A provincial plant-protection service needs a six-rotor crop-spraying drone for its village teams. They treat rice, maize and orchards on small, wet or steep plots, where people now walk with knapsack sprayers and breathe the mist. The service buys by tender, 200 aircraft a year, and awards on price: the aim is 6,500 euros each, without battery.

Two people bring the aircraft in a light van, lift it out, make it ready, fill it and clean it, in gloves and without tools. It works in its own spray and is hosed down daily; the liquids attack many metals and plastics. Depots repair it with ordinary hand tools. It must follow the ground, warn of obstacles and give the pilot a forward view. If one motor fails, it must still come down under control.

The service already owns batteries and chargers, and the drone must take these packs: 44.4 V, 22 Ah, 165 x 240 x 100 mm, 6 kg, with an anti-spark socket for 10 mm contacts on their leads.

The maker has mills, lathes, printers, a laser, a router and an assembly hall. Local firms offer moulding in plastic and rubber, casting, forging, extrusion, sheet metal, composites, coating and circuit boards.

| Need | Target or limit |
|---|---|
| Payload | 20 L, 20 kg |
| Hover with a full tank | 0.12 h (7 min), at most 5.3 kW |
| Rotor speed in that hover, for noise | at most 2,600 rpm |
| Spray rate | at least 3.5 L/min |
| Width over the rotors, to use farm tracks | at most 3.0 m |
| Packed for the van | at most 1.2 x 1.2 m, 0.85 m high |
| Mass with battery, tank empty | at most 28 kg |
| Protection | IP65 |

The designer's answer:

**1. Loads from a full tank**

I budget 23 kg with battery and 20 kg of liquid, and size everything for 45 kg, which leaves 2 kg for overrun. A rough sum of the drawn pieces, leads and hoses gives 26 kg, so 1 kg must come off.
- Hover: 45 x 9.81 / 6 = 74 N per rotor.
- One motor out, with the opposite one throttled back: 45 x 9.81 / 4 = 110 N on each of the other four.
- Full thrust: 160 N per arm, rounded up from the 15.7 kg of decision 2.
- Hard landing: 3 g, 1.32 kN, on two of the four legs, so 660 N per leg.

**2. Propellers sized by the 5.3 kW**

Each motor stands 890 mm from the centre, so neighbours are also 890 apart. Propellers of 864 mm (34 inch) leave 26 mm between discs. The disc is 0.586 m², so the air moves at √(74 / (2 x 1.2 x 0.586)) = 7.2 m/s. That is 0.53 kW per rotor and 3.2 kW for six; at 60% overall efficiency, 5.3 kW.
- A 30 inch propeller needs 5.3 x 34 / 30 = 6.0 kW and fails.
- A 36 inch one needs arms 50 mm longer. Packed as in decision 3, either their ends would hang 5 mm above the floor, or the fold would move out and the width grow by 100 mm, to within 50 of the van's limit.

I estimate 15.7 kg of lift at 3,600 rpm and 5.8 N m. Scaled to 7.5 kg, hover takes about 2,500 rpm and 2.8 N m. The direct-drive motor gives 3 N m lasting and 6.6 N m peak. With a motor out the others need about 4.2 N m, enough for a descent but not for continued work.

The blades are glass-filled nylon. Carbon would be lighter and stiffer, but the price rules it out, so the sections are up to 6.4 mm thick. Each blade folds about an 8 mm shoulder screw held above and below. About 93 g at 0.2 m radius pulls 2.6 kN at 3,600 rpm, or 26 MPa in double shear. The nylon eye governs: about 55 MPa where it bears on the screw, and 20 MPa on the 21.8 x 6 mm beside its hole; its damp creep and fatigue have to be worked out.

**3. Arms that hang down in the van**

Open, the aircraft is 2,644 mm wide, so the arms must fold or come off.
- Removable arms would open six sets of power contacts daily in pesticide mist.
- Arms folding sideways collide: fold points are 394 mm apart, but each motor lies 496 mm beyond its fold.
- Arms folding down fit. The propeller hub ends 394 + 13.5 + 117 = 525 mm from the centre, and the arm's end hangs 55 mm above the floor.

The 5 mm fold pin lies 13.5 mm below the tube's axis, so thrust presses the upper faces together. At the fold, 160 N x 0.496 m = 79 N m. Over 34.5 mm from pin to upper wall, the pin carries 2.3 kN, or 59 MPa in double shear. A collar screws over the joint by hand and slides 55 mm back to free it. The leads stay plugged in and pass through the fold in a coiled sleeve.

The arms are carbon tube, 40 x 37. Where the tube leaves the hub, 160 x 0.756 = 121 N m on 1,683 mm³ gives 72 MPa. All cross bolts lie on the neutral axis.

**4. An aluminium hub, for the price**

Two 2.5 mm plates of 6061 hold six root sockets 49 mm high. An arm's 125 N m becomes 2.6 kN in each plate, shared by four M5 screws. Carbon plates would save about 0.4 kg; the mass limit can spare that and the price cannot.

**5. Tank and battery between the legs**

The battery lies on the tank, under the hub, and slides out to the rear with 30 mm above it. On top of the canopy it would sit over 200 mm higher. The tank is rotation moulded in HDPE with a 3 mm wall: 200 a year does not carry a blow mould, and a tank welded from sheet has long seams to leak. Its floor drains to a sump. Eight stainless inserts lie in blind bosses, so only filler and sump pierce the wall. Four M6 bolts hang it from the legs; at 3 g each takes about 0.2 kN.

**6. Legs for a hard landing**

The legs lean 24 degrees to skids 715 mm apart. Cross bars tie them 238 mm above the floor, which leaves a 98 mm sideways lever below. 660 N x 98 mm on a 20 x 2 tube (464 mm³) is 140 MPa, against about 240 MPa at yield for 6061. Higher up, though, the tank bolt's hole leaves about 270 mm³, and in a landing on one skid the other legs hardly hold the cross bars. That sum is still to be done; the tube may need a thicker wall.

**7. Spray under the rotors**

A boom would need its own folds. A short rod under each motor folds with the arm and puts two fan tips in the downwash. Twelve 110-01 tips pass about 4 L/min at 2.2 bar, so 20 L lasts 5 minutes, inside the hover time. The pump is rated 5 L/min and 3.5 bar.

**8. Power, leads and water**

Hover draws 5,300 / 44.4 = 120 A, or 20 A per arm through connectors rated 45 A. A heavy-copper board spreads the current. Full thrust takes 5.8 N m at 3,600 rpm, which is 2.2 kW at the shaft and about 62 A at 80% efficiency, so each motor outlet has an 80 A fuse on the board.

By radio alone, the pilot could start the rotors while a helper fills the tank. So the status lamp on a rear leg, 0.4 m from the filler, carries an arming button, which there needs no lead of its own. The flight controller is set to free the motors only 10 s after the button has been held for 2 s, time to walk 5 m at half a metre per second, and to lock them again each time the rotors stop, or if they haven't started within 30 s of being freed. The speed controllers are potted under the motors. Foam, rubber bungs and a membrane vent guard the hub. The motors stay open, because air must cool them; sealed bearings and varnish protect them.

**Making, at 200 aircraft a year**
- Milled or turned 6061: sockets, folds, collars, pod housings, motor bases and bells, yokes. Pod clamps are cut from an extrusion.
- Laser cut: hub plates. Laser cut and bent: tray, gear plate, canopy brackets.
- Injection moulded: blades (one mould per hand), lenses, rod holders, leg tees and tank hangers. Their long bores ask for draft.
- Sawn and drilled tube: legs, skids, cross bars.
- Canopy: vacuum formed ASA with 4 degrees of draft.
- Anodised: all the aluminium parts above, as spray attacks bare metal. A film of 0.01 mm narrows a bore by about as much and would double the lower motor bearing's press of 0.01 mm, so the fits are cut to reach their drawn sizes after it.
- Bought: motor kits, speed controllers, carbon tubes, pump, nozzles, radars, camera, electronics, connectors.

**Assembly and service**
1. Build motors, then pods, then complete arms with their looms.
2. Build two sides of skid and legs; join them by the cross bars, with the gear plate below and the tank between.
3. Fit board, deck and camera to the lower plate; screw it on the leg sockets.
4. Dowel and screw on the arms, plug them in, add the upper plate.
5. Fit electronics and hoses, test without blades, then add canopy, propellers and battery.

To change an arm, the depot takes off the battery, the canopy, the upper plate with its 24 screws, four more M5 screws from below, a power plug, a signal lead and a hose, and from one arm also the antenna's mast.

**Check against the brief**

| Target | Verdict |
|---|---|
| 20 L, 20 kg | To be tested by filling; estimated room 20.7 L |
| 0.12 h at 5.3 kW | To be tested, but likely missed: 5.3 x (46/45)^1.5 = 5.5 kW until that 1 kg is off; 0.66 kWh is 68% of the 977 Wh pack |
| 2,600 rpm | To be tested; estimate 2,500 |
| 3.5 L/min | To be tested; 4 by tip rating |
| 3.0 m wide | Met: 2,644 mm |
| Packed size | Met: 1,050 mm of 1,200 across, 747 mm of 850 high |
| 28 kg | To be weighed; budget 23, but the rough sum gives 26 |
| IP65 | Missed by the open motors, as the air drawn through them brings dust in; the rest is to be tested. Question to the buyer: may IP65 leave out the motors? |
| Owner's battery | The 10 mm plug matches. Fit not shown: 0.5 mm play each side must also cover bending tolerance and swollen packs, so the owner's packs have to be measured |
| No tools to make ready | Met: collars, blades, cap, straps and plug work by hand; gloves, and the lift by two, are to be tried |
| Ground, obstacles, forward view | To be tested; two radars and a camera are fitted |
| Pesticides | Missed by the lamp lenses and the camera's two lamps, as solvents in some sprays craze polycarbonate. Soaking trials have to pick another clear plastic for both, which the model doesn't have yet. The ASA canopy and EPDM seals face the same solvents and join the trials. The rest is to be tested; pods, propeller hubs and battery tray are anodised like the hub |
| Depot repair with hand tools | To be tested; arms, pods and legs unscrew, but bonded tubes are changed with the arm, and a blown motor fuse with its board |
| Landing with a motor out | To be tested; 110 N needed of an estimated 154 N, but heading control will be weak, so the flight controller is bought with a motor-out mode, which lets it turn and still lands it level |
| 6,500 euros | Not costed, which has to be done before release; served by the aluminium hub, nylon blades and rotation-moulded tank |

Trade-offs, three of them still open:
- The battery plug is the only isolator; there is no stop button. The arming button works through the flight controller and cuts no power, so the plug is drawn before anyone works on a motor or a propeller.
- Hover torque is close to the motor's lasting rating: 2.8 of 3 N m by estimate. Open until its heat in hover is measured; a larger motor may be needed.
- A hand-tightened collar gives only a few hundred newtons of preload, so a fold may work slightly on a hard landing. Open too: the preload needed at 3 g has to be worked out, and the collar's cone made blunter if hands can't reach it, as friction there takes most of their effort.
- Damp nylon blades are estimated to flutter beyond 4,200 rpm, against 3,600 in use. The speed controllers are set to hold them to 3,600. Before release, soaked blades are spun up to 4,200 behind a guard to prove the gap; that takes 7.9 N m, so a stronger motor drives them.

I won't release the model that follows until the mass, the legs, the folds, the motors' heat, the soaked blades, the motor-out landing, the lens plastic, the battery's fit and the cost are settled and the buyer has answered on IP65.

design.py (build123d, millimetres) builds the pieces and their assembly, and ends with product, the parts list, where each made piece names the folder of its shop programs. Its other words: bodies: what moves as one, the first standing still; joins: how the copies of a body hold; joints: a tree, each at 0 in the pose drawn; stops: copies that meet at the end of a range; couples: gears, screws, belts and cables; cables: drawn only; order: each copy with the way it comes from, and how far; show: about six seconds of the product at work; carries: the load of its use; yearly: how many are made in a year; spec: the ratings, loads, sizes and flows of such a product; drives: what moves each axis; tools: tool points with their payload; balances: it walks, flies, swims or balances; tolerances: datums, sizes and fits that matter, by piece. Part 1 of 4:

FILE: design.py
"""Six-rotor crop spraying drone with folding arms, 20 L class. The nose points to -y."""
import functools
import math

from build123d import *


# ---- Airframe. Heights in the hub, arms and pods count from the arm axis; x runs outward along an arm.
ARMS = 6
ARM_Z = 630
MOTOR_R = 890
TUBE_D, TUBE_BORE = 40, 37
ROTOR_ANGLES = (72, 167, 175, 109, 149, 12)
VALVE_ANGLES = (-65, -90, -90, 65, 55, -78)  # the way each drip valve faces
CLEAR = {3: 3.4, 4: 4.5, 5: 5.5, 6: 6.6}  # clearance holes
PITCH = {3: 0.5, 4: 0.7, 5: 0.8, 6: 1}
LEAD_IN = 0.4

# ---- Canopy
CANOPY_X, CANOPY_Y, CANOPY_CORNER = 146, 174, 182  # walls at the rim: side, nose and tail, diagonal arms
CANOPY_RIM, CANOPY_DRAFT, CANOPY_ROUND, CANOPY_WALL = -28, 4, 12, 1.45
WING = ((142, 0, 39), (70, 105, 64), (63, -128, 64))
BROW = ((0, -170, 38), (60, -138, 59), (-60, -138, 59))
TAIL = ((0, 170, 36), (70, 112, 63), (-70, 112, 63))
FRONT_CHEEK = ((142, -116, 33), (62, -168, 37), (62, -132, 59))
REAR_CHEEK = ((142, 108, 39), (62, 168, 36), (76, 118, 62))
CANOPY_TOP = 62
CHANNEL_FLOOR = ((0, 90, 55), (40, -150, 48), (-40, -150, 48))
CHANNEL_SIDE = ((50, 90, 55), *WING[1:])
CHANNEL_END = ((50, 82, 55), (-50, 82, 55), (0, 106, 64))
CHANNEL_ROUND, RIDGE_ROUND = 20, 15
ARCH_W = 58
NOTCH_W, NOTCH_TOP, NOTCH_R = 97, 25.5, 20
CAMERA_W, CAMERA_Z0, CAMERA_Z1, CAMERA_Y = 91, -16, 22.5, -190
CAMERA_BARREL, CAMERA_HUMP, CAMERA_BEVEL = 28, 46, 6
CANOPY_SCREWS = ((0, CANOPY_X, 75), (0, CANOPY_X, -75), (180, CANOPY_X, 75), (180, CANOPY_X, -75), (90, CANOPY_Y, 28), (90, CANOPY_Y, -28))  # wall's bearing, its distance, offset
CANOPY_SCREW_Z = -10

# ---- Hub
PLATE_T, PLATE_GAP = 2.5, 49
FLOOR_INSET, TAPE_T, TAPE_W = 4.5, 4, 3  # the canopy's rim squeezes the foam tape on the lower plate's edge to 3
FLOOR_Z = -PLATE_GAP / 2 - PLATE_T
ROOF_FLAT, ROOF_ROUND, HATCH_D = 137, 12, 134  # the distribution board passes the hatch
ROOT_R0, ROOT_R1, ROOT_W, ROOT_BLOCK, ROOT_WAIST, ROOT_BOLT, ROOT_TAP = 78, 134, 50, 10, 44, 20, 9
ROOT_RADII = (ROOT_R0 + ROOT_BLOCK / 2, ROOT_R1 - ROOT_BLOCK / 2)
DOWEL_D, DOWEL_L, DOWEL_SUNK, DOWEL_PRESS, DOWEL_PLAY = 4, 8, 4, 0.02, 0.1
GROMMET_X, GROMMET_Y, GROMMET_HOLE, GROMMET_TURN = 120, 104, 20, 55  # beside the battery's way in and out
HUB_VENT = (-66, -38)  # lets the barometer feel the outside air, through a membrane
SEAL_T, SEAL_PROUD, SEAL_W, SEAL_DROP, SEAL_HOLE = 10, 2, ARCH_W + 4, 25, TUBE_D - 2.5  # the foam as cut, before tube, plate and canopy squeeze it by 27%
FRAME_STRETCH, FRAME_OVER, FRAME_DROP = 1, 0.3, 27  # likewise the camera's seal, by 30%
BUNG_L, BUNG_SQUEEZE, LEAD_SQUEEZE = 8, 0.8, 0.3
BRACKET_T, BRACKET_W, BRACKET_FOOT, BRACKET_SCREW, BRACKET_TOP = 3, 12, 28, 20, -2
BOARD_FLAT, BOARD_T, BOARD_LIFT, SOCKET_R, AUX_R, AUX_ANGLES = 57, 3, 6, 28.5, 53, (210, 270, 330)
INLET_ANGLE, INLET_R, INLET_PITCH, INLET_HOLE = 30, 50, 15, 5.4
SOCKET_PIN_R, XT90_HOLE, XT90_PITCH, XT30_HOLE, XT30_PITCH = SOCKET_R + 2.5, 3.8, 10.9, 1.8, 5
XT90_TAB_R, XT90_TAB_PITCH, XT90_TAB_SLOT = SOCKET_PIN_R + 9.4, 18.9, (1.4, 0.6)
BOARD_Z = -PLATE_GAP / 2 + BOARD_LIFT
FUSE_L, FUSE_W, FUSE_H, FUSE_R = 12, 8, 6, 20
BOARD_HOLES = [(sx * 27, sy * 15.5) for sx in (1, -1) for sy in (1, -1)]
POST_H, DECK_W, DECK_L, DECK_T = 25, 66, 80, 2
DECK_Z = BOARD_Z + BOARD_T + POST_H
CAMERA_BACK, CAMERA_SCREWS = -164, ((-30, -156), (30, -156))

# ---- Fold. x counts from the butt face, where the pin lies.
FOLD_R = 394
PIN_D, PIN_Z, PIN_L, PIN_SPOT, PIN_PRESS = 5, -13.5, 30, 8, 0.02
KNUCKLE_R, KNUCKLE_FILLET, KNUCKLE_RELIEF, TONGUE_W, FORK_W, FORK_DEPTH = 6, 3.2, 9, 13.8, 14, 6.5
FOLD_D, FOLD_WEB, FOLD_BORE, CONE_ANGLE = 47, 13, TUBE_D + 0.1, 15
PASSAGE_R, PASSAGE_Z, PASSAGE_ROUND = 18.5, -5, 4.5
INNER_END, INNER_BAND, INNER_D, INNER_BOLT, BOLT_SEAT, BOLT_SPOT = -56, -40, 43, -48, 23, 10
FLANGE_D, FLANGE_X0, FLANGE_X1, NOTCH_FLOOR = 54, -24, -18, 25.6
THREAD_D, THREAD_PITCH, THREAD_X0, GROOVE_X0, DRAG_CORD = 50, 2, -12, -15, 2  # M50 x 2; its relief holds an O-ring 47 x 2
SLEEVE_D, SLEEVE_END, BARREL_END = 43, 93, 14
COLLAR_D, COLLAR_X0, COLLAR_X1, COLLAR_HEEL_D, COLLAR_NOSE_D = 56, -16, 27, 53, 49
MOUTH_BORE, NUT_X0, NUT_RELIEF_D, NUT_RELIEF_L, COLLAR_BORE, NOSE_BORE = 50.2, -11, 50.4, 4, 47.8, 43.4
FLUTES, FLUTE_R, FLUTE_FLOOR, FLUTE_X0, FLUTE_X1 = 12, 4.5, 26.7, -9, 21
RING_D, RING_W = 47, 11
COLLAR_TRAVEL = SLEEVE_END - RING_W - COLLAR_X1
FOLD_ANGLE = 90
INNER_TUBE_R, OUTER_TUBE_END = 80, 34
LOOM_D, LOOM_COIL, SLACK_R0, SLACK_R1, SLACK_TURNS = 11, 12, 140, 320, 1.5  # the sleeved loom is heat-set to a coil, which pays out 27 as the arm folds and draws it back

# ---- Pod. x counts from the motor axis.
CLAMP_D, CLAMP_BORE, CLAMP_X0, CLAMP_X1, CLAMP_TOP, CLAMP_FLANGE = 44, TUBE_D + 0.04, -42, 46, 22, 3
POD_W, POD_SCREW_Y, POD_SCREW_X = 58, 24.5, (-30, 24)
LUG_W, LUG_X1, LUG_Z, LUG_SCREW_X, SLIT = 12, 30, -26, (-33, -8, 20), 2
FOOT_W, FOOT_Z0, FOOT_Z1 = 31, -34, -30
RIVET_X, LENS_SCREW_X, PAD_Y, PAD_W = (-12, 6), 40, 23, 8
SCALLOP_R, SCALLOP_Y = 4, 25
WINDOW_X, WINDOW_L, WINDOW_W, WINDOW_DEPTH = 23, 22, 20, 6
HOUSING_X0, HOUSING_TOP, HOUSING_WALL, HOUSING_ROOF, HOUSING_ROUND, ROOM_ROUND, HOUSING_TAP = -86, 47, 1.6, 2.5, 6, 4.5, 7
COVER_X1, COVER_W, COVER_H, COVER_WALL, COVER_EAR, COVER_SCREW_X = -55, 38, 10, 1.5, 4, -71
LEAD_SLOT_X, LEAD_SLOT_L, LEAD_SLOT_W = -71, 20, 18
MOTOR_D, MOTOR_TOP, BELL_Z, RING_Z, RING_BORE = 104, 88, 80, 58, 101
BASE_D, BASE_TOP, BASE_RIM, BASE_VENTS, VENT_W, VENT_Z, LEAD_GAP_W, LEAD_GAP_Z = 96, 56, 2, 18, 7, 51.5, 18, 49
BASE_PILOT, BASE_HUB_D, BASE_SPOKE, BASE_PCD, POST_D, POST_STEP_D, POST_BORE = 30, 49, 4, 40, 30, 33, 21
STATOR_D, STATOR_Z, STATOR_H, SLOTS, POLES, AIR_GAP = 96, 62, 14, 36, 40, 0.5
SHAFT_D, SHAFT_HEAD_D, SHAFT_HEAD_H, SHAFT_BORE, SHAFT_BORE_L = 12, 18, 2, 8, 20
BEARING_D, BEARING_W, BEARING_Z, BEARING_PRESS, BEARING_FLOAT = 24, 6, (52, 74), 0.01, 0.02  # sealed bearings 6901 C3 on an m5 shaft; the lower seat is M7, the upper F7
BALL_D, BALL_PCD, BALL_PLAY, INNER_RING_D = 3.2, 18, 0.05, 15.8
WAVE_D, WAVE_BORE, WAVE_T, WAVE_H = 23.6, 20.6, 0.3, 1.2  # 2.2 high when free
SPACER_D, SPACER_BORE, THRUST_WASHER_T = 15, SHAFT_D + 0.1, 2
ESC_END, ESC_PLUG_Z, LAMP_PLUG_Y = -19, 36, 15  # clear of the motor's screws
POD_SEAL_T, POD_SEAL_SQUEEZE, POD_SEAL_SLIT, LEAD_RISE_X, LAMP_DROP_X = 2, 0.4, 0.2, 24, 30.5
BELL_SPIGOT, BELL_HOLLOW_D, BELL_CEILING, BELL_BOSS_D, BELL_BOSS_Z, BELL_LAND_D, BELL_RIB, HUB_PCD = 77.5, 97, 85.4, 41, 81.5, 15.5, 2, 32
BELL_VENT_Z, BELL_VENT_H, BELL_VENT_D, BELL_VENT_R = 82, 2.5, 40, 60
HUB_SCREWS = [(sx * HUB_PCD / 4, sy * HUB_PCD / 2 * math.sin(math.radians(60))) for sx in (1, -1) for sy in (1, -1)]
PIVOT_R, PIVOT_D, YOKE_W, YOKE_T, YOKE_MID_D, WAIST = 34, 8, 28, 7, 41, 20
PILLAR_L, PILLAR_W, PILLAR_ROUND = 35, 16, 4
BLADE_SEAT_D, BLADE_SEAT_Z, PIVOT_PLAY = 26, 100, 0.05
NUT_POCKET_L, NUT_POCKET_W, NUT_POCKET_ROUND = 14, 10.2, 3.2
SLIP_D, SLIP_T, WASHER_D, WASHER_BORE, WASHER_T, WASHER_SQUEEZE, WASHER_SEAT_D = 24, 1, 16, 8.4, 2, 0.4, 18
EYE_T, EYE_R, EYE_PLAY = 6, 15, 0.2
BLADE_Z = BLADE_SEAT_Z + SLIP_T + EYE_T / 2
BAR_Z = BLADE_Z + EYE_T / 2 + EYE_PLAY
WASHER_SEAT = WASHER_T - WASHER_SQUEEZE - EYE_PLAY
BAR_T, BAR_RIB_W, BAR_H, BAR_BEVEL = 4, 17, 5.8, 1.5
SHOULDER_L, PIVOT_THREAD = 16, 8
NUT_POCKET_Z = BAR_Z + BAR_H - SHOULDER_L  # the pivot screw's shoulder is tightened on its nut, to 4 N m, so the blade's eye keeps its play
PROP_R, PROP_PITCH = 432, 330  # 34 x 13 inch as moulded; the nylon untwists a little at speed
# radius, leading edge, trailing edge, thickness, share of the full pitch angle, rise; so thick, damp nylon flutters only beyond 4,200 rpm
BLADE_ROWS = ((72, 16, -19, 6, 0.3, 0), (95, 21, -30, 6.2, 0.7, 0), (120, 26, -39, 6.4, 0.92, 0.5), (150, 28, -43, 6.4, 1, 1), (185, 28, -40, 6, 1, 1.5), (225, 26, -35, 5.3, 1, 2),
              (270, 23, -30, 4.5, 1, 2.5), (315, 20, -26, 3.7, 1, 3), (360, 18, -22, 3, 1, 3.5), (400, 16, -17, 2.4, 1, 4), (420, 13, -14, 2, 1, 4), (PROP_R - 0.2, 6, -8, 1.8, 1, 4))
NECK_END, EDGE_LAND = 54, 0.8
LENS_D, LENS_H, LENS_FLANGE, LENS_SPIGOT, LENS_TAB, LENS_TAB_W = 47, 19, 3.5, 11, -38, 18
LAMP_D, LAMP_T, LAMP_LEDGE, LAMP_LEAD_Y, LAMP_LEAD_Z, LAMP_LEAD_D, POTTING_T = 34, 1.6, 2, 4, 9, 1.2, 2
ROD_X, ROD_D, ROD_END = 4, 16, -172
HOLDER_D, HOLDER_T, HOLDER_CONE, HOLDER_TIP, HOLDER_L = 39, 4, 23, 21, 34
HOLDER_SCREWS = ((11.5, 10.5), (-11.5, -10.5))
HOSE_D, MAIN_HOSE_D, HOSE_HOLE_Z = 8, 12, -92
VALVE_Z, FORK_Z, FORK_ANGLE = -192, -226, 46
PINCH_H, PINCH_W, PINCH_X, PINCH_SLIT = 12, 9, -12.5, 1.5
CLIP_W, CLIP_WALL, CLIP_STRETCH, CLIP_DROP, CLIP_R = 9, 1.8, 1.2, 31, (282, 682)
CLIP_TURN = -30  # takes one hose past the mast's clamp
MAST_R, MAST_D, MAST_FOOT, MAST_TOP, MAST_THREAD, MAST_CLAMP_W, ANTENNA_D, ANTENNA_H = 264, 8, 33, 97, 7, 12, 63, 14
MAST_SCREW_Z, MAST_LUG_END, MAST_SLIT, MAST_STUD = -28, -33, 3, 14

# ---- Landing gear. Heights count from the floor.
LEG_D, LEG_WALL, LEG_LEAN, LEG_X, LEG_Y = 20, 2, 24, 97, 66
LEG_TOP = ARM_Z + FLOOR_Z
SLEEVE_OD, FOAM_WALL, FOAM_L, FOAM_Y = 36, 8.5, 170, 105
SKID_Z, SKID_L = SLEEVE_OD / 2, 600
LEG_SPAN = (LEG_TOP - SKID_Z) / math.cos(math.radians(LEG_LEAN))
SOCKET_D, SOCKET_L, SOCKET_FLOOR, SOCKET_BOLT, SOCKET_FLANGE, SOCKET_SCREW = 25, 44, 8, 31, 11, 19
TEE_D, TEE_L, TEE_STEM, TEE_BOLT, TEE_SEAT, TEE_PLAY, CORE_DRAFT = 26, 46, 44, 32, 14, 0.15, 0.6
BAR_D, BAR_WALL, CROSS_Z, CROSS_FLOOR, CROSS_STEM, CROSS_BOLT, RIB = 18, 1, 238, 21, 50, 38, 2.6
CROSS_X = LEG_X + (LEG_TOP - CROSS_Z) * math.tan(math.radians(LEG_LEAN))
CROSS_S = (LEG_TOP - CROSS_Z) / math.cos(math.radians(LEG_LEAN))
HANGER_S, HANGER_L, HANGER_GAP, HANGER_BOSS = 220, 30, 25, 14
STATUS_S, STATUS_LAMP, LEG_CLIP_W, LEG_CLIP_WALL = 180, (45, 32, 12), 14, 2
AERIAL_S, AERIAL_D, AERIAL_L, AERIAL_Y = 300, 9, 120, 17

# ---- Tank
TANK_WALL, TANK_ROUND, TANK_BLEND, TANK_DECK = 3, 12, 6, 468
TANK_SUMP = 300  # so high that the bottom filter's cock passes over the cross bars until it is off its thread
TANK_SIDE_X = LEG_X - HANGER_GAP / math.cos(math.radians(LEG_LEAN))
TANK_FACETS = (
    ((0, 0, TANK_DECK), (1, 0, TANK_DECK), (0, 1, TANK_DECK)),
    ((TANK_SIDE_X, 0, LEG_TOP), (TANK_SIDE_X, 1, LEG_TOP), (TANK_SIDE_X + math.tan(math.radians(LEG_LEAN)), 0, LEG_TOP - 1)),
    ((172, 0, 0), (172, 1, 0), (172, 0, 1)),
    ((0, -145, TANK_DECK), (1, -145, TANK_DECK), (0, -286, 412)),
    ((108, -145, TANK_DECK), (172, -139, 394), (106, -268, 411)),
    ((0, -290, 394), (1, -290, 394), (0, -100, TANK_SUMP)),
    ((172, -139, 375), (100, -268, 394), (80, -104, TANK_SUMP)),
    ((172, 0, 325), (172, 1, 325), (50, 0, TANK_SUMP)),
    ((0, 0, TANK_SUMP), (1, 0, TANK_SUMP), (0, 1, TANK_SUMP)),
    ((0, 256, 330), (1, 256, 330), (0, 60, TANK_SUMP)),
    ((0, 256, 0), (1, 256, 0), (0, 256, 1)),
    ((0, 170, TANK_DECK), (1, 170, TANK_DECK), (0, 256, 432)),
    ((172, 60, 0), (120, 256, 0), (120, 256, 1)))
BELT_ROUND = 9
BELT_FACETS = (
    ((200, -130, 395), (-200, -130, 395), (0, -304, 417)),
    ((202, 0, 0), (202, 1, 0), (202, 0, 1)),
    ((202, -94, 0), (170, -80, 0), (170, -80, 1)),
    ((0, -60, 0), (1, -60, 0), (0, -60, 1)),
    ((202, -136, 0), (134, -266, 0), (134, -266, 1)),
    ((134, -266, 0), (90, -304, 0), (90, -304, 1)),
    ((0, -304, 0), (1, -304, 0), (0, -304, 1)),
    ((202, -94, 364), (120, -94, 336), (134, -266, 387)),
    ((0, -94, 330), (1, -94, 330), (0, -304, 389)))
FILLER_Y, NOSE_W, NOSE_CORNER, NOSE_TOP, NOSE_CHIN, NOSE_ROUND, NOSE_L = -272, 126, 42, 466, 396, 8, 240
NECK_HOLE, NECK_BORE, NECK_MOUTH, NECK_D, NECK_THREAD, NECK_PITCH, NECK_H, NECK_THREAD_L = 98, 92, 104, 106, 116, 3, 33, 15
CAP_D, CAP_H, CAP_DISH, CAP_ROOF, CAP_SCALLOPS, CAP_SCALLOP_R, CAP_SCALLOP_DEPTH, GASKET_T, GASKET_GAP = 133, 30, 26, 3.5, 12, 24, 3, 3, 2.1
OUTLET_Y, SUMP_HOLE, SUMP_BORE, SUMP_FLANGE_D, SUMP_FLANGE_T, SUMP_THREAD, SUMP_PITCH, SUMP_THREAD_L, SUMP_H = -20, 50, 38, 68, 3, 56, 2, 10, 16
INSERT_STEM, INSERT_ANCHOR, INSERT_DEPTH, INSERT_HEAD, ANCHOR_T = {4: 8, 6: 12}, {4: 18, 6: 22}, {4: 10, 6: 17}, {4: 3, 6: 1.5}, 2  # by thread
BOSS_COVER, BOSS_BLEND = {4: 2.7, 6: 3}, 2
BATTERY_W, BATTERY_L, BATTERY_H, BUMPER = 165, 240, 100, 5
PANEL_W, PANEL_H, BADGE_W, BADGE_H, BADGE_PITCH, BADGE_TAILS, SEAM_W, SEAM_DEPTH = 132, 84, 72, 20, 40, 104, 1.2, 0.6
TRAY_T, TRAY_BEND, TRAY_PLAY, TRAY_Y, TRAY_EAR_Y, TRAY_EAR_W, TRAY_EAR_END = 2, 2, 0.5, -15, 95, 36, 119
TRAY_W, TRAY_L = (side + 2 * (TRAY_PLAY - TRAY_BEND) for side in (BATTERY_W, BATTERY_L))
TRAY_SCREWS = [(side * x, y) for side in (1, -1) for x, y in ((47, -110), (110, TRAY_EAR_Y))]  # by the deck's front and side shoulders, where the tank's walls carry it
GUIDE_Y, GUIDE_L, GUIDE_H, LIP_X, LIP_W, LIP_H = 12, 60, 16, 66, 24, 10
TRAY_Z = TANK_DECK + INSERT_HEAD[4]
STRAP_W, STRAP_T, STRAP_Y = 25, 1.2, (-100, 45)
GEAR_T, GEAR_W, GEAR_L, GEAR_Z, CLIP_X, CLIP_ARM = 2, 160, 176, CROSS_Z - 10.5, 72, 18
RADAR_W, RADAR_H, RADAR_T, RADAR_Z, TAB_W, TAB_END, TAB_BEND, RADAR_SCREWS = 68, 78, 18, 162, 56, 150, 2, (-16, 16)
ALTIMETER_X, ALTIMETER_Y, ALTIMETER_L, ALTIMETER_W, ALTIMETER_H, ALTIMETER_SCREWS = -130, -60, 80, 56, 18, ((-28, 18), (28, 18))
PUMP_Y, PUMP_DROP, PUMP_SCREWS = 20, 27, [(sx * 22, sy * 32) for sx in (1, -1) for sy in (1, -1)]

UP = (Align.CENTER, Align.CENTER, Align.MIN)
DOWN = (Align.CENTER, Align.CENTER, Align.MAX)
SUB = Mode.SUBTRACT


# ---- Features that several pieces share
def facet(points, inside):
    """The plane through three points, facing away from a point inside the body."""
    a, b, c = map(Vector, points)
    normal = (b - a).cross(c - a).normalized()
    return Plane(a, z_dir=normal if normal.dot(a - Vector(inside)) > 0 else -normal)


def faceted(planes, radius, inset=0):
    """A block trimmed by planes and by their mirror images in x, every edge rounded; inset gives the room inside a wall."""
    twins = [Plane((-p.origin.X, p.origin.Y, p.origin.Z), z_dir=(-p.z_dir.X, p.z_dir.Y, p.z_dir.Z)) for p in planes if abs(p.z_dir.X) > 1e-6]
    with BuildPart() as block:
        Box(1600, 1600, 1600)
        for plane in [*planes, *twins]:
            split(bisect_by=plane.offset(-radius), keep=Keep.BOTTOM)
        offset(amount=radius - inset, kind=Kind.ARC)
    return block.part


def creases(solid):
    """The edges at which faces meet at an angle."""
    sides = {}
    for face in solid.faces():
        for edge in face.edges():
            sides.setdefault(edge, []).append(face)
    return [edge for edge, faces in sides.items() if len(faces) == 2 and edge.length > 1e-4 and faces[0].normal_at(edge @ 0.5).dot(faces[1].normal_at(edge @ 0.5)) < 0.9999]


def turned(points, axis=Axis.Z):
    """A solid of revolution from its (radius, length) corners."""
    with BuildPart() as body:
        with BuildSketch(Plane.XZ) as section:
            Polygon(*(points if axis == Axis.Z else [(length, radius) for radius, length in points]), align=None)
        revolve(section.sketch, axis)
    return body.part


def rod(d, start, way, length):
    """A plain cylinder: a hole's or a pin's shape."""
    return Solid.make_cylinder(d / 2, length, Plane(start, z_dir=way))


def lead_in(d, mouth, way):
    """The chamfer at the mouth of a bore that runs that way."""
    return Solid.make_cone(d / 2 + LEAD_IN, d / 2, LEAD_IN, Plane(mouth, z_dir=way))


def tapped(d, start, way, depth):
    """A blind tapped hole: the thread at its major diameter, and the tap drill three pitches deeper with its point."""
    core, end = (d - PITCH[d]) / 2, depth + 3 * PITCH[d]
    return Plane(start, z_dir=way).location * turned([(0, 0), (d / 2, 0), (d / 2, depth), (core, depth), (core, end), (0, end + core * math.tan(math.radians(20)))])


def bearing_of(angle, radius, offset=0, z=0):
    """The point at a radius along a bearing from +x, and an offset to its left."""
    return Vector(radius, offset, z).rotate(Axis.Z, angle)


# ---- Canopy
def canopy_wall(angle, distance):
    """The outer face of a drafted wall."""
    return Plane(bearing_of(angle, distance, z=CANOPY_RIM), x_dir=bearing_of(angle + 90, 1), z_dir=bearing_of(angle, math.cos(math.radians(CANOPY_DRAFT)), z=math.sin(math.radians(CANOPY_DRAFT))))


def canopy_screw(angle, distance, offset):
    """A screw's seat on the outside of the wall."""
    return canopy_wall(angle, distance).location * Pos(offset, (CANOPY_SCREW_Z - CANOPY_RIM) / math.cos(math.radians(CANOPY_DRAFT)), 0)


@functools.cache
def canopy_body(inset):
    """Eight drafted walls under a faceted roof, with a channel between its two ridges; it runs on below the rim."""
    walls = [canopy_wall(*wall) for wall in ((0, CANOPY_X), (60, CANOPY_CORNER), (-60, CANOPY_CORNER), (90, CANOPY_Y), (-90, CANOPY_Y))]
    roof = [facet(points, (0, 0, 0)) for points in (WING, BROW, TAIL, FRONT_CHEEK, REAR_CHEEK)]
    ends = [Plane.XY.offset(CANOPY_TOP), Plane((0, 0, CANOPY_RIM - 40), z_dir=(0, 0, -1))]
    channel = [facet(points, (0, 0, 100)) for points in (CHANNEL_FLOOR, CHANNEL_SIDE, CHANNEL_END)]
    sky = [Plane.XY.offset(130), Plane.XZ.offset(260)]
    with BuildPart() as body:
        add(faceted(walls + roof + ends, CANOPY_ROUND, inset))
        add(faceted(channel + sky, CHANNEL_ROUND, -inset), mode=SUB)
        fillet(creases(body.part), RIDGE_ROUND - inset)
    return body.part


def arch(width, drop):
    """The outline of an arm's opening: round above the tube, straight below it."""
    with BuildSketch() as outline:
        Circle(width / 2)
        Rectangle(width, drop, align=(Align.CENTER, Align.MAX))
        with Locations((0, -drop)):
            Rectangle(2 * width, width, align=(Align.CENTER, Align.MAX), mode=SUB)
    return outline.sketch


def make_canopy():
    with BuildPart() as canopy:
        add(canopy_body(0))
        add(canopy_body(CANOPY_WALL), mode=SUB)
        split(bisect_by=Plane.XY.offset(CANOPY_RIM), keep=Keep.TOP)
        for k in range(ARMS):
            extrude(Rot(0, 0, 60 * k) * (Plane.YZ.offset(120) * arch(ARCH_W, 40)), 80, dir=bearing_of(60 * k, 1), mode=SUB)
        with BuildSketch(Plane.XZ.offset(150)) as notch:
            with Locations((0, NOTCH_TOP)):
                RectangleRounded(NOTCH_W, 80, NOTCH_R, align=(Align.CENTER, Align.MAX))
        extrude(notch.sketch, 40, mode=SUB)
        for screw in CANOPY_SCREWS:
            with Locations(canopy_screw(*screw)):
                Cylinder(2, 10, mode=SUB)
    return canopy.part


# ---- Tank
def leg_place(side, y, along=0):
    """On a leg's axis, so far down from the hub: z runs up the leg, x outward."""
    return Rot(0, 0, 0 if side > 0 else 180) * Pos(LEG_X, side * y, LEG_TOP) * Rot(0, -LEG_LEAN, 0) * Pos(0, 0, -along)


LEGS = [(side, y) for side in (1, -1) for y in (-LEG_Y, LEG_Y)]
TANK_INSERTS = [leg_place(side, y, HANGER_S) * Pos(-HANGER_GAP, 0, 0) * Rot(0, 90, 0) for side, y in LEGS]
TRAY_INSERTS = [Pos(x, TRAY_Y + y, TANK_DECK) for x, y in TRAY_SCREWS]


@functools.cache
def tank_body(inset):
    """A faceted belly that drains to a sump, a belt with two ears ahead of the legs, and the filler's nose, which runs back into the deck and lets the air out from under it."""
    with BuildPart() as nose:
        with BuildSketch(Plane.XY.offset(NOSE_CHIN + inset)) as plan:
            with Locations((0, FILLER_Y + (NOSE_L - NOSE_W) / 2)):
                RectangleRounded(NOSE_W - 2 * inset, NOSE_L - 2 * inset, NOSE_CORNER - inset)
        extrude(plan.sketch, NOSE_TOP - NOSE_CHIN - 2 * inset)
        fillet(nose.edges().filter_by(Plane.XY), NOSE_ROUND - inset)
    with BuildPart() as body:
        add(faceted([facet(points, (0, 0, 400)) for points in TANK_FACETS], TANK_ROUND, inset))
        add(faceted([facet(points, (0, -150, 380)) for points in BELT_FACETS], BELT_ROUND, inset))
        add(nose.part)
        fillet(creases(body.part), TANK_BLEND + inset)
    return body.part


def insert_anchor(d):
    """A moulded-in insert's closed stem and six-sided flange, behind the wall's outer face on z = 0."""
    with BuildPart() as anchor:
        Cylinder(INSERT_STEM[d] / 2, INSERT_DEPTH[d], align=DOWN)
        with BuildSketch(Plane.XY.offset(-TANK_WALL)) as flange:
            RegularPolygon(INSERT_ANCHOR[d] / 2, 6, major_radius=False)
        extrude(flange.sketch, -ANCHOR_T)
    return anchor.part


def insert_boss(d):
    """The wall as it forms over an insert."""
    cover = BOSS_COVER[d]
    with BuildPart() as boss:
        Cylinder(INSERT_STEM[d] / 2 + cover, INSERT_DEPTH[d] + cover, align=DOWN)
        with BuildSketch() as flange:
            RegularPolygon(INSERT_ANCHOR[d] / 2, 6, major_radius=False)
            offset(amount=cover)
        extrude(flange.sketch, TANK_WALL + ANCHOR_T + cover, dir=(0, 0, -1))
        fillet([edge for level in boss.faces().filter_by(Plane.XY).sort_by(Axis.Z)[:2] for edge in level.outer_wire().edges()], cover - 0.1)
        Cylinder(INSERT_ANCHOR[d], TANK_WALL, align=DOWN)
        fillet([edge for edge in creases(boss.part) if (edge @ 0.5).length < INSERT_ANCHOR[d] - 1], BOSS_BLEND)
        Box(60, INSERT_ANCHOR[d] + 2 * cover, 60, mode=Mode.INTERSECT)
    return boss.part


def at_inserts(feature):
    return [place * feature(d) for d, places in ((6, TANK_INSERTS), (4, TRAY_INSERTS)) for place in places]


def tank_room():
    with BuildPart() as room:
        add(tank_body(TANK_WALL))
        add(at_inserts(insert_boss), mode=SUB)
    return room.part


def make_tank():
    """Its inserts lie in blind bosses: only filler and sump pierce the wall."""
    with BuildPart() as tank:
        add(tank_body(0))
        add(tank_room(), mode=SUB)
        add(at_inserts(insert_anchor), mode=SUB)
        with Locations((0, FILLER_Y, NOSE_TOP)):
            Cylinder(NECK_HOLE / 2, 10, mode=SUB)
        with Locations((0, OUTLET_Y, TANK_SUMP)):
            Cylinder(SUMP_HOLE / 2, 10, mode=SUB)
    return tank.part


# ---- Blades
def blade_chord(row, hand):
    """Leading and trailing edge of a row as (y, z). hand: 1 turns anticlockwise, -1 clockwise."""
    radius, lead, trail, _, share, rise = row
    slope = share * PROP_PITCH / (2 * math.pi * radius)
    return (hand * lead, rise + slope * lead), (hand * trail, rise + slope * trail)


def blade_section(row, hand):
    """A cambered foil with a narrow land at each edge; at the neck it is as flat as the eye."""
    (y0, z0), (y1, z1) = blade_chord(row, hand)
    x, thick, share = row[0] - PIVOT_R, row[3], row[4]
    stations = (0, 0.04, 0.12, 0.3, 0.5, 0.75, 1)
    foil = (0.3, 0.64, 0.92, 1, 0.74, 0.38, EDGE_LAND / thick)
    blend = min(1, share * 1.5)
    sides = [[Vector(x, y0 + (y1 - y0) * u, z0 + (z1 - z0) * u + share * 0.12 * abs(y1 - y0) * u * (1 - u) + side * thick / 2 * (1 + blend * (f - 1))) for u, f in zip(stations, foil)] for side in (1, -1)]
    back, face = (Edge.make_spline(points, parameters=list(stations)) for points in sides)
    return Wire([back, Edge.make_line(sides[0][-1], sides[1][-1]), face, Edge.make_line(sides[1][0], sides[0][0])])


BLADE_NECK = (NECK_END, EYE_R, -EYE_R, EYE_T, 0, 0)


def blade(hand):
    with BuildPart() as piece:
        with BuildSketch() as eye:
            Circle(EYE_R)
            Rectangle(NECK_END - PIVOT_R, 2 * EYE_R, align=(Align.MIN, Align.CENTER))
        extrude(eye.sketch, EYE_T / 2, both=True)
        add(Solid.make_loft([blade_section(row, hand) for row in (BLADE_NECK, *BLADE_ROWS)]))
        Cylinder(PIVOT_D / 2 + 0.1, EYE_T, mode=SUB)
    return piece.part


def make_blade_ccw():
    return blade(1)


def make_blade_cw():
    return blade(-1)


# ---- Hub
ROOT_STATIONS = [(60 * k, radius) for k in range(ARMS) for radius in ROOT_RADII]
ROOT_HOLES = [tuple(bearing_of(angle, radius, side * ROOT_BOLT))[:2] for angle, radius in ROOT_STATIONS for side in (1, -1)]
DOWEL_HOLES = [tuple(bearing_of(*station))[:2] for station in ROOT_STATIONS]
SOCKET_HOLES = [(side * LEG_X, y + end * SOCKET_SCREW) for side, y in LEGS for end in (1, -1)]
BRACKET_HOLES = [tuple(bearing_of(angle, distance - BRACKET_SCREW, offset))[:2] for angle, distance, offset in CANOPY_SCREWS]
GROMMET_HOLES = [(side * GROMMET_X, side * GROMMET_Y) for side in (1, -1)]
INLET_HOLES = [tuple(bearing_of(INLET_ANGLE, INLET_R, side * INLET_PITCH / 2))[:2] for side in (-1, 1)]


def floor_outline(inset):
    """Eight sides inside the canopy's rim, one across each arm and one each at nose and tail."""
    with BuildSketch() as outline:
        Rectangle(2 * (CANOPY_X - inset), 2 * (CANOPY_Y - inset))
        for angle in (60, 120):
            Rectangle(2 * (CANOPY_CORNER - inset), 600, rotation=angle, mode=Mode.INTERSECT)
        fillet(outline.vertices(), CANOPY_ROUND - inset)
    return outline.sketch


def make_lower_plate():
    with BuildPart() as plate:
        extrude(floor_outline(FLOOR_INSET), PLATE_T)
        for d, places in ((DOWEL_D + DOWEL_PLAY, DOWEL_HOLES), (CLEAR[5], ROOT_HOLES + SOCKET_HOLES), (CLEAR[3], [*BOARD_HOLES, *BRACKET_HOLES, *CAMERA_SCREWS, HUB_VENT]), (GROMMET_HOLE, GROMMET_HOLES)):
            with Locations(*places):
                Hole(d / 2)
    return plate.part


def make_upper_plate():
    with BuildPart() as plate:
        with BuildSketch() as outline:
            RegularPolygon(ROOF_FLAT, ARMS, major_radius=False, rotation=30)
            fillet(outline.vertices(), ROOF_ROUND)
        extrude(outline.sketch, PLATE_T)
        Hole(HATCH_D / 2)
        with Locations(*ROOT_HOLES):
            Hole(CLEAR[5] / 2)
    return plate.part


ROOT_SCREWS = [(radius, side * ROOT_BOLT) for radius in ROOT_RADII for side in (1, -1)]
ROOT_INSIDE = [(FOLD_BORE / 2 + LEAD_IN, ROOT_R1), (FOLD_BORE / 2, ROOT_R1 - LEAD_IN), (FOLD_BORE / 2, INNER_TUBE_R), (TUBE_BORE / 2, INNER_TUBE_R), (TUBE_BORE / 2, ROOT_R0)]


def make_root_socket():
    """The tube is bonded in against the shoulder and bolted across its neutral axis. Two dowels aim the arm, and four screws in each plate take its bending."""
    with BuildPart() as socket:
        with Locations(*[(radius, 0) for radius in ROOT_RADII]):
            Box(ROOT_BLOCK, ROOT_W, PLATE_GAP)
        add(rod(ROOT_WAIST, (ROOT_R0, 0, 0), (1, 0, 0), ROOT_R1 - ROOT_R0))
        add(turned([(0, ROOT_R1), *ROOT_INSIDE, (0, ROOT_R0)], Axis.X), mode=SUB)
        add([tapped(5, (x, y, side * PLATE_GAP / 2), (0, 0, -side), ROOT_TAP) for x, y in ROOT_SCREWS for side in (1, -1)], mode=SUB)
        add([rod(DOWEL_D - DOWEL_PRESS, (radius, 0, 0), (0, 0, -1), PLATE_GAP) for radius in ROOT_RADII], mode=SUB)
        add(rod(4.2, (ROOT_RADII[1], -40, 0), (0, 1, 0), 80), mode=SUB)
    return socket.part


ARM_LEADS = ((4.5, -XT90_PITCH / 2, -10), (4.5, XT90_PITCH / 2, -10), (2.5, 0, 8))  # diameter and place in the tube's mouth of plus, minus and throttle


def make_loom_bung():
    """Pushed into the inner tube's mouth, so that no water reaches the hub along it; drawn unsqueezed."""
    with BuildPart() as bung:
        with BuildSketch() as face:
            Circle((TUBE_BORE + BUNG_SQUEEZE) / 2)
            for d, y, z in ARM_LEADS:
                with Locations((y, z)):
                    Circle((d - LEAD_SQUEEZE) / 2, mode=SUB)
        extrude(face.sketch, BUNG_L, taper=1)
    return bung.part


def make_root_seal():
    with BuildPart() as seal:
        extrude(arch(SEAL_W, SEAL_DROP), SEAL_T)
        Hole(SEAL_HOLE / 2)
    return seal.part


def camera_outline(inset=0):
    """A round barrel for each lamp, and a bevelled hump between them."""
    with BuildSketch() as outline:
        with Locations((0, (CAMERA_Z0 + CAMERA_Z1) / 2)):
            Rectangle(CAMERA_HUMP - 2 * inset, CAMERA_Z1 - CAMERA_Z0 - 2 * inset)
        chamfer(outline.vertices().group_by(Axis.Y)[-1], CAMERA_BEVEL)
        SlotOverall(CAMERA_W - 2 * inset, CAMERA_BARREL - 2 * inset)
    return outline.sketch


def make_camera_seal():
    """A foam frame round the camera, which fills the canopy's notch."""
    with BuildPart() as seal:
        with BuildSketch() as frame:
            with Locations((0, -FRAME_DROP)):
                Rectangle(NOTCH_W + 2 * FRAME_OVER, FRAME_DROP + NOTCH_TOP + FRAME_OVER, align=(Align.CENTER, Align.MIN))
            fillet(frame.vertices().group_by(Axis.Y)[-1], NOTCH_R + FRAME_OVER)
            add(camera_outline(FRAME_STRETCH), mode=SUB)
        extrude(frame.sketch, SEAL_T)
    return seal.part


BRACKET_BACK = -CANOPY_WALL / math.cos(math.radians(CANOPY_DRAFT)) - (-PLATE_GAP / 2 - CANOPY_RIM) * math.tan(math.radians(CANOPY_DRAFT))


def make_canopy_bracket():
    """Stands on the lower plate inside the canopy's rim line; its upright leans with the wall."""
    lean, rise = math.tan(math.radians(CANOPY_DRAFT)), BRACKET_TOP + PLATE_GAP / 2
    top = Vector(BRACKET_BACK - rise * lean, rise)
    inner_top = top - Vector(1, lean).normalized() * BRACKET_T
    knee = Vector(inner_top.X + (inner_top.Y - BRACKET_T) * lean, BRACKET_T)
    with BuildPart() as bracket:
        with BuildSketch(Plane.XZ) as section:
            with BuildLine():
                FilletPolyline((-BRACKET_FOOT, 0), (BRACKET_BACK, 0), top, radius=2 * BRACKET_T)
                Line(top, inner_top)
                FilletPolyline(inner_top, knee, (-BRACKET_FOOT, BRACKET_T), radius=BRACKET_T)
                Line((-BRACKET_FOOT, BRACKET_T), (-BRACKET_FOOT, 0))
            make_face()
        extrude(section.sketch, BRACKET_W / 2, both=True)
        add(rod(3, (-BRACKET_SCREW, 0, 0), (0, 0, 1), BRACKET_T), mode=SUB)
        with Locations(Pos(0, 0, PLATE_GAP / 2) * canopy_screw(0, 0, 0)):
            Cylinder(3 / 2, 12, mode=SUB)
    return bracket.part


def board_corners(flat):
    """A hexagon with a side toward each arm."""
    return [tuple(bearing_of(30 + 60 * k, flat / math.cos(math.radians(30))))[:2] for k in range(ARMS)]


def make_distribution_board():
    with BuildPart() as board:
        with BuildSketch() as outline:
            Polygon(*board_corners(BOARD_FLAT), align=None)
            with PolarLocations(XT90_TAB_R, ARMS):
                with GridLocations(0, XT90_TAB_PITCH, 1, 2):
                    SlotOverall(*XT90_TAB_SLOT, mode=SUB)
        extrude(outline.sketch, BOARD_T)
        with Locations(*BOARD_HOLES):
            Hole(3.2 / 2)
        with Locations(*INLET_HOLES):
            Hole(INLET_HOLE / 2)
        with PolarLocations(SOCKET_PIN_R, ARMS):
            with Locations((0, XT90_PITCH / 2), (0, -XT90_PITCH / 2)):
                Hole(XT90_HOLE / 2)
        with Locations(*[bearing_of(angle, AUX_R, side * XT30_PITCH / 2) for angle in AUX_ANGLES for side in (1, -1)]):
            Hole(XT30_HOLE / 2)
    return board.part


def make_motor_fuse():
    """A ceramic body between two end caps, soldered on the board behind each motor's socket."""
    with BuildPart() as fuse:
        with Locations((0, 0, 0.5)):
            Box(FUSE_L - 1, FUSE_W - 1, FUSE_H - 1, align=UP)
        with GridLocations(FUSE_L - 2.5, 0, 2, 1):
            Box(2.5, FUSE_W, FUSE_H, align=UP)
    return fuse.part


def make_deck():
    with BuildPart() as deck:
        with BuildSketch() as outline:
            RectangleRounded(DECK_W, DECK_L, 12)
        extrude(outline.sketch, DECK_T)
        with Locations(*BOARD_HOLES):
            Hole(CLEAR[3] / 2)
    return deck.part


# ---- Fold
def beyond_knuckle(side):
    """What a fold half loses, seen along the pin: all past its butt face, its mitre and its knuckle. side: -1 the inner half, 1 the outer."""
    with BuildSketch(Plane.XZ) as waste:
        Polygon((0, 40), (0, PIN_Z), (side * 20, PIN_Z - 20), (-side * 20, PIN_Z - 20), (-side * 20, 40), align=None)
        with Locations((0, PIN_Z)):
            Circle(KNUCKLE_R, mode=SUB)
        fillet([v for v in waste.vertices() if abs((Vector(v) - Vector(0, PIN_Z)).length - KNUCKLE_R) < 1e-4 and side * v.X > -1e-4 and abs(v.Y - PIN_Z) > 1], KNUCKLE_FILLET)
    return waste.sketch


def passage():
    """The way for the motor's leads through a fold half's web, above the pin."""
    with BuildSketch(Plane.YZ) as way:
        Circle(PASSAGE_R)
        with Locations((0, PASSAGE_Z)):
            Rectangle(50, 30, align=(Align.CENTER, Align.MAX), mode=SUB)
        fillet(way.vertices(), PASSAGE_ROUND)
    return way.sketch


def scallops(count, radius, floor, plane=Plane.YZ):
    """Round grooves about an axis, down to the floor radius."""
    with BuildSketch(plane) as ring:
        with PolarLocations(floor + radius, count, start_angle=180 / count):
            Circle(radius)
    return ring.sketch


def cross_bolt_seats(x):
    """A spot face for a cross bolt's head, and one for its nut."""
    return [rod(BOLT_SPOT, (x, side * BOLT_SEAT, 0), (0, side, 0), 5) for side in (1, -1)]


def on_cone(d):
    """The corner at which the tongue's cone is so wide."""
    return d / 2, BARREL_END + (FOLD_D - d) / 2 / math.tan(math.radians(CONE_ANGLE))


THREAD_CHAMFER = (THREAD_D - FOLD_D) / 2
FOLD_INNER_OUTSIDE = [(FOLD_D / 2 - 0.5, INNER_END), (FOLD_D / 2, INNER_END + 0.5), (FOLD_D / 2, INNER_BAND), (INNER_D / 2, INNER_BAND + 5), (INNER_D / 2, FLANGE_X0), (FLANGE_D / 2, FLANGE_X0), (FLANGE_D / 2, FLANGE_X1),
                      (THREAD_D / 2, FLANGE_X1), (THREAD_D / 2, GROOVE_X0), (FOLD_D / 2, GROOVE_X0), (FOLD_D / 2, THREAD_X0), (THREAD_D / 2, THREAD_X0), (THREAD_D / 2, -THREAD_CHAMFER), (FOLD_D / 2, 0), (FOLD_D / 2, KNUCKLE_R)]
FOLD_OUTER_OUTSIDE = [(FOLD_D / 2, -KNUCKLE_R), on_cone(FOLD_D), on_cone(SLEEVE_D), (SLEEVE_D / 2, SLEEVE_END - LEAD_IN), (SLEEVE_D / 2 - LEAD_IN, SLEEVE_END)]


def make_fold_inner():
    """The fork half, with the collar's thread. Pin and butt face carry the thrust; the mitre behind the slot stops the folded arm."""
    with BuildPart() as half:
        add(turned([*FOLD_INNER_OUTSIDE, (0, KNUCKLE_R), (0, -FOLD_WEB), (FOLD_BORE / 2, -FOLD_WEB), (FOLD_BORE / 2, INNER_END + LEAD_IN), (FOLD_BORE / 2 + LEAD_IN, INNER_END)], Axis.X))
        extrude(beyond_knuckle(-1), 30, both=True, mode=SUB)
        extrude(passage(), FOLD_WEB, both=True, mode=SUB)
        with Locations((-FORK_DEPTH, 0, 0)):
            Box(20, FORK_W, 30, align=(Align.MIN, Align.CENTER, Align.MAX), mode=SUB)
        extrude(scallops(FLUTES, FLUTE_R, NOTCH_FLOOR), FLANGE_X0, mode=SUB)
        add(rod(PIN_D - PIN_PRESS, (0, -30, PIN_Z), (0, 1, 0), 60), mode=SUB)
        add([rod(PIN_SPOT, (0, side * PIN_L / 2, PIN_Z), (0, side, 0), 15) for side in (1, -1)], mode=SUB)
        add(rod(4.2, (INNER_BOLT, -40, 0), (0, 1, 0), 80), mode=SUB)
        add(cross_bolt_seats(INNER_BOLT), mode=SUB)
    return half.part


OUTER_BOLT = SLEEVE_END - RING_W / 2


def make_fold_outer():
    """The tongue half: the collar bears behind its cone, and undone slides back along the sleeve."""
    with BuildPart() as half:
        add(turned([*FOLD_OUTER_OUTSIDE, (FOLD_BORE / 2 + LEAD_IN, SLEEVE_END), (FOLD_BORE / 2, SLEEVE_END - LEAD_IN), (FOLD_BORE / 2, FOLD_WEB), (0, FOLD_WEB), (0, -KNUCKLE_R)], Axis.X))
        extrude(beyond_knuckle(1), 30, both=True, mode=SUB)
        extrude(passage(), FOLD_WEB, both=True, mode=SUB)
        add([rod(2 * KNUCKLE_RELIEF, (0, side * TONGUE_W / 2, PIN_Z), (0, side, 0), 25) for side in (1, -1)], mode=SUB)
        add(rod(PIN_D + 0.05, (0, -30, PIN_Z), (0, 1, 0), 60), mode=SUB)
        add(rod(4.2, (OUTER_BOLT, -40, 0), (0, 1, 0), 80), mode=SUB)
    return half.part


COLLAR_OUTSIDE = [(COLLAR_HEEL_D / 2, COLLAR_X0), (COLLAR_HEEL_D / 2, FLUTE_X0 - 1.5), (COLLAR_D / 2, FLUTE_X0), (COLLAR_D / 2, FLUTE_X1), (COLLAR_NOSE_D / 2, FLUTE_X1 + 3.5), (COLLAR_NOSE_D / 2, COLLAR_X1 - LEAD_IN), (COLLAR_NOSE_D / 2 - LEAD_IN, COLLAR_X1)]
COLLAR_INSIDE = [(NOSE_BORE / 2, COLLAR_X1), on_cone(NOSE_BORE), on_cone(COLLAR_BORE), (COLLAR_BORE / 2, NUT_RELIEF_L), (NUT_RELIEF_D / 2, NUT_RELIEF_L), (NUT_RELIEF_D / 2, 0), (THREAD_D / 2, 0), (THREAD_D / 2, NUT_X0),
                 (MOUTH_BORE / 2, NUT_X0), (MOUTH_BORE / 2, COLLAR_X0 + 1), (MOUTH_BORE / 2 + LEAD_IN, COLLAR_X0)]


def make_collar():
    """A union nut: it draws the tongue against the fork's butt face and covers the pin's ends. The cone's friction and the O-ring under its mouth keep it tight."""
    with BuildPart() as collar:
        add(turned(COLLAR_OUTSIDE + COLLAR_INSIDE, Axis.X))
        extrude(scallops(FLUTES, FLUTE_R, FLUTE_FLOOR), COLLAR_X1, both=True, mode=SUB)
    return collar.part


RING_BORE_D = SLEEVE_D + 0.1


def make_stop_ring():
    with BuildPart() as ring:
        Cylinder(RING_D / 2, RING_W, rotation=(0, 90, 0))
        Cylinder(RING_BORE_D / 2, RING_W, rotation=(0, 90, 0), mode=SUB)
        chamfer(ring.edges().filter_by(GeomType.CIRCLE), LEAD_IN)
        Box(RING_W, 2 * BOLT_SEAT, RING_D, mode=Mode.INTERSECT)
        add(rod(4.2, (0, -40, 0), (0, 1, 0), 80), mode=SUB)
    return ring.part


# ---- Pod
POD_SCREWS = [(x, side * POD_SCREW_Y) for x in POD_SCREW_X for side in (1, -1)]
COVER_SCREWS = [(COVER_SCREW_X, side * POD_SCREW_Y) for side in (1, -1)]
MOTOR_SCREWS = [tuple(bearing_of(45 + 90 * k, BASE_PCD / 2))[:2] for k in range(4)]


def clamp_section():
    """An extruded ring with a flange for the housing, a pad each side for rivets and lens screw, and two lugs with feet for the rod holder."""
    with BuildSketch() as section:
        Circle(CLAMP_D / 2)
        with Locations((0, CLAMP_TOP)):
            Rectangle(POD_W, CLAMP_FLANGE, align=(Align.CENTER, Align.MAX))
        Rectangle(LUG_W, -FOOT_Z1, align=(Align.CENTER, Align.MAX))
        with Locations((0, FOOT_Z0)):
            Rectangle(FOOT_W, FOOT_Z1 - FOOT_Z0, align=(Align.CENTER, Align.MIN))
        fillet([v for v in section.vertices() if abs(Vector(v).length - CLAMP_D / 2) < 1e-4 and 10 < abs(v.Y) < CLAMP_TOP - 0.5], 1.5)
        Rectangle(2 * PAD_Y, PAD_W)
        Circle(CLAMP_BORE / 2, mode=SUB)
    return section.sketch


def clamp_window():
    """The leads' way from the tube's end up into the housing."""
    with BuildSketch(Plane.XY.offset(CLAMP_TOP)) as window:
        with Locations((WINDOW_X, 0)):
            RectangleRounded(WINDOW_L, WINDOW_W, 5)
    return window.sketch

def make_pod_clamp():
    with BuildPart() as clamp:
        extrude(Plane.YZ.offset(CLAMP_X0) * clamp_section(), CLAMP_X1 - CLAMP_X0, dir=(1, 0, 0))
        add(lead_in(CLAMP_BORE, (CLAMP_X0, 0, 0), (1, 0, 0)), mode=SUB)
        Box(2 * CLAMP_X1, SLIT, -FOOT_Z0, align=DOWN, mode=SUB)
        with Locations((LUG_X1, 0, -CLAMP_D / 2)):
            Box(30, 40, 20, align=(Align.MIN, Align.CENTER, Align.MAX), mode=SUB)
        extrude(clamp_window(), -WINDOW_DEPTH, mode=SUB)
        for x, y in POD_SCREWS:
            add(rod(CLEAR[3], (x, y, CLAMP_TOP), (0, 0, -1), CLAMP_FLANGE), mode=SUB)
            add(rod(2 * SCALLOP_R, (x, math.copysign(SCALLOP_Y, y), -10), (0, 0, 1), 20), mode=SUB)
        for x in LUG_SCREW_X:
            add([rod(CLEAR[3], (x, 0, LUG_Z), (0, -1, 0), LUG_W / 2), rod(3, (x, 0, LUG_Z), (0, 1, 0), LUG_W / 2)], mode=SUB)
        add([*(rod(3.1, (x, -30, 0), (0, 1, 0), 60) for x in RIVET_X), rod(3, (LENS_SCREW_X, -30, 0), (0, 1, 0), 60)], mode=SUB)
        add([rod(3, (ROD_X + x, y, FOOT_Z0), (0, 0, 1), FOOT_Z1 - FOOT_Z0) for x, y in HOLDER_SCREWS], mode=SUB)
    return clamp.part


def housing_room(play=0):
    """The speed controller's room: the wall thickens round each screw."""
    with BuildSketch() as room:
        with Locations(((HOUSING_X0 + CLAMP_X1) / 2, 0)):
            Rectangle(CLAMP_X1 - HOUSING_X0 - 2 * HOUSING_WALL, POD_W - 2 * HOUSING_WALL)
        with Locations(*POD_SCREWS, *COVER_SCREWS):
            Circle(3.5, mode=SUB)
        offset(amount=-ROOM_ROUND)
        offset(amount=ROOM_ROUND - play)
    return room.sketch


def make_pod_housing():
    with BuildPart() as housing:
        with BuildSketch(Plane.XY.offset(CLAMP_TOP)) as outline:
            with Locations(((HOUSING_X0 + CLAMP_X1) / 2, 0)):
                RectangleRounded(CLAMP_X1 - HOUSING_X0, POD_W, HOUSING_ROUND)
        extrude(outline.sketch, HOUSING_TOP - CLAMP_TOP)
        extrude(Plane.XY.offset(CLAMP_TOP) * housing_room(), HOUSING_TOP - CLAMP_TOP - HOUSING_ROOF, dir=(0, 0, 1), mode=SUB)
        with BuildSketch(Plane.XY.offset(HOUSING_TOP)) as openings:
            Circle(BASE_PILOT / 2 + 0.05)
            with Locations((LEAD_SLOT_X, 0)):
                RectangleRounded(LEAD_SLOT_L, LEAD_SLOT_W, 5)
            with Locations(*MOTOR_SCREWS):
                Circle(CLEAR[4] / 2)
        extrude(openings.sketch, -HOUSING_ROOF, mode=SUB)
        add(lead_in(BASE_PILOT + 0.1, (0, 0, HOUSING_TOP), (0, 0, -1)), mode=SUB)
        add([tapped(3, (x, y, CLAMP_TOP), (0, 0, 1), HOUSING_TAP) for x, y in POD_SCREWS], mode=SUB)
        add([tapped(3, (x, y, HOUSING_TOP), (0, 0, -1), HOUSING_TAP) for x, y in COVER_SCREWS], mode=SUB)
    return housing.part


def make_pod_seal():
    """Stuck on the clamp's flange, it shuts the window round the leads; the housing's walls and the speed controller squeeze its rim.
    The leads, with their plugs on, slip in from the side through a slit, which the bedding sealant then fills."""
    with BuildPart() as seal:
        extrude(housing_room(-POD_SEAL_SQUEEZE / 2), POD_SEAL_T, dir=(0, 0, 1))
        split(bisect_by=Plane.YZ.offset(CLAMP_X0), keep=Keep.TOP)
        for d, place in (*[(d, (LEAD_RISE_X, y)) for d, y, _ in ARM_LEADS], (2 * LAMP_LEAD_D, (LAMP_DROP_X, 0))):
            with Locations(place):
                Hole((d - LEAD_SQUEEZE) / 2)
        with BuildSketch() as slit:
            with Locations((LEAD_RISE_X, -XT90_PITCH / 2)):
                Rectangle(POD_SEAL_SLIT, POD_W, align=(Align.CENTER, Align.MIN))
            with Locations((LEAD_RISE_X, 0)):
                Rectangle(LAMP_DROP_X - LEAD_RISE_X, POD_SEAL_SLIT, align=(Align.MIN, Align.CENTER))
        extrude(slit.sketch, POD_SEAL_T, mode=SUB)
    return seal.part


def cover_room():
    with BuildSketch() as room:
        with Locations((HOUSING_X0 + COVER_WALL, 0)):
            RectangleRounded(2 * (COVER_X1 - HOUSING_X0), COVER_W - 2 * COVER_WALL, ROOM_ROUND, align=(Align.MIN, Align.CENTER))
    return room.sketch


def make_lead_cover():
    """A hood over the phase leads, open toward the motor."""
    length = COVER_X1 - HOUSING_X0
    with BuildPart() as cover:
        with BuildSketch() as foot:
            with Locations((HOUSING_X0 + length / 2, 0)):
                RectangleRounded(length, POD_W, HOUSING_ROUND)
        extrude(foot.sketch, COVER_EAR)
        with BuildSketch() as hood:
            with Locations((HOUSING_X0 + length / 2, 0)):
                RectangleRounded(length, COVER_W, 3)
        extrude(hood.sketch, COVER_H)
        extrude(cover_room(), COVER_H - COVER_WALL, mode=SUB)
        with Locations(*COVER_SCREWS):
            Hole(CLEAR[3] / 2)
    return cover.part


def sectors(inner_d, outer_d, spoke, corner, z):
    """Six windows between a hub, a rim and their spokes."""
    with BuildSketch(Plane.XY.offset(z)) as windows:
        Circle(outer_d / 2)
        Circle(inner_d / 2, mode=SUB)
        for angle in (30, 90, 150):
            Rectangle(outer_d + 2, spoke, rotation=angle, mode=SUB)
        fillet(windows.vertices().filter_by(lambda v: abs(v.Y) > 1e-4), corner)
    return windows.sketch


BASE_BOTTOM, POST_TOP = HOUSING_TOP - HOUSING_ROOF, BEARING_Z[1] + BEARING_W
BASE_OUTSIDE = [(BASE_PILOT / 2 - LEAD_IN, BASE_BOTTOM), (BASE_PILOT / 2, BASE_BOTTOM + LEAD_IN), (BASE_PILOT / 2, HOUSING_TOP), (BASE_D / 2 - 1, HOUSING_TOP), (BASE_D / 2, HOUSING_TOP + 1), (BASE_D / 2, BASE_TOP),
                (POST_STEP_D / 2, BASE_TOP), (POST_STEP_D / 2, STATOR_Z), (POST_D / 2, STATOR_Z), (POST_D / 2, POST_TOP - LEAD_IN), (POST_D / 2 - LEAD_IN, POST_TOP)]
SEAT_R, FLOAT_R, WAVE_Z = (BEARING_D - BEARING_PRESS) / 2, (BEARING_D + BEARING_FLOAT) / 2, BEARING_Z[1] - WAVE_H
BASE_INSIDE = [(FLOAT_R + LEAD_IN, POST_TOP), (FLOAT_R, POST_TOP - LEAD_IN), (FLOAT_R, WAVE_Z), (POST_BORE / 2, WAVE_Z), (POST_BORE / 2, BEARING_Z[0] + BEARING_W),
               (SEAT_R, BEARING_Z[0] + BEARING_W), (SEAT_R, BASE_BOTTOM + LEAD_IN), (SEAT_R + LEAD_IN, BASE_BOTTOM)]


def make_motor_base():
    """A spoked foot with a vented rim, and the post that carries stator and bearings. The lower bearing takes the thrust; the upper one floats on a wave washer."""
    with BuildPart() as base:
        add(turned(BASE_OUTSIDE + BASE_INSIDE))
        extrude(sectors(BASE_HUB_D, BASE_D - 2 * BASE_RIM, BASE_SPOKE, 4.5, HOUSING_TOP), BASE_TOP - HOUSING_TOP, mode=SUB)
        with Locations((0, 0, VENT_Z)):
            with PolarLocations(BASE_D / 2, BASE_VENTS):
                Box(5 * BASE_RIM, VENT_W, BASE_TOP - VENT_Z, align=UP, mode=SUB)
        with Locations((-BASE_D / 2, 0, LEAD_GAP_Z)):
            Box(4 * BASE_RIM, LEAD_GAP_W, BASE_TOP - LEAD_GAP_Z, align=UP, mode=SUB)
        add([rod(4, (x, y, HOUSING_TOP), (0, 0, 1), BASE_TOP - HOUSING_TOP) for x, y in MOTOR_SCREWS], mode=SUB)
    return base.part
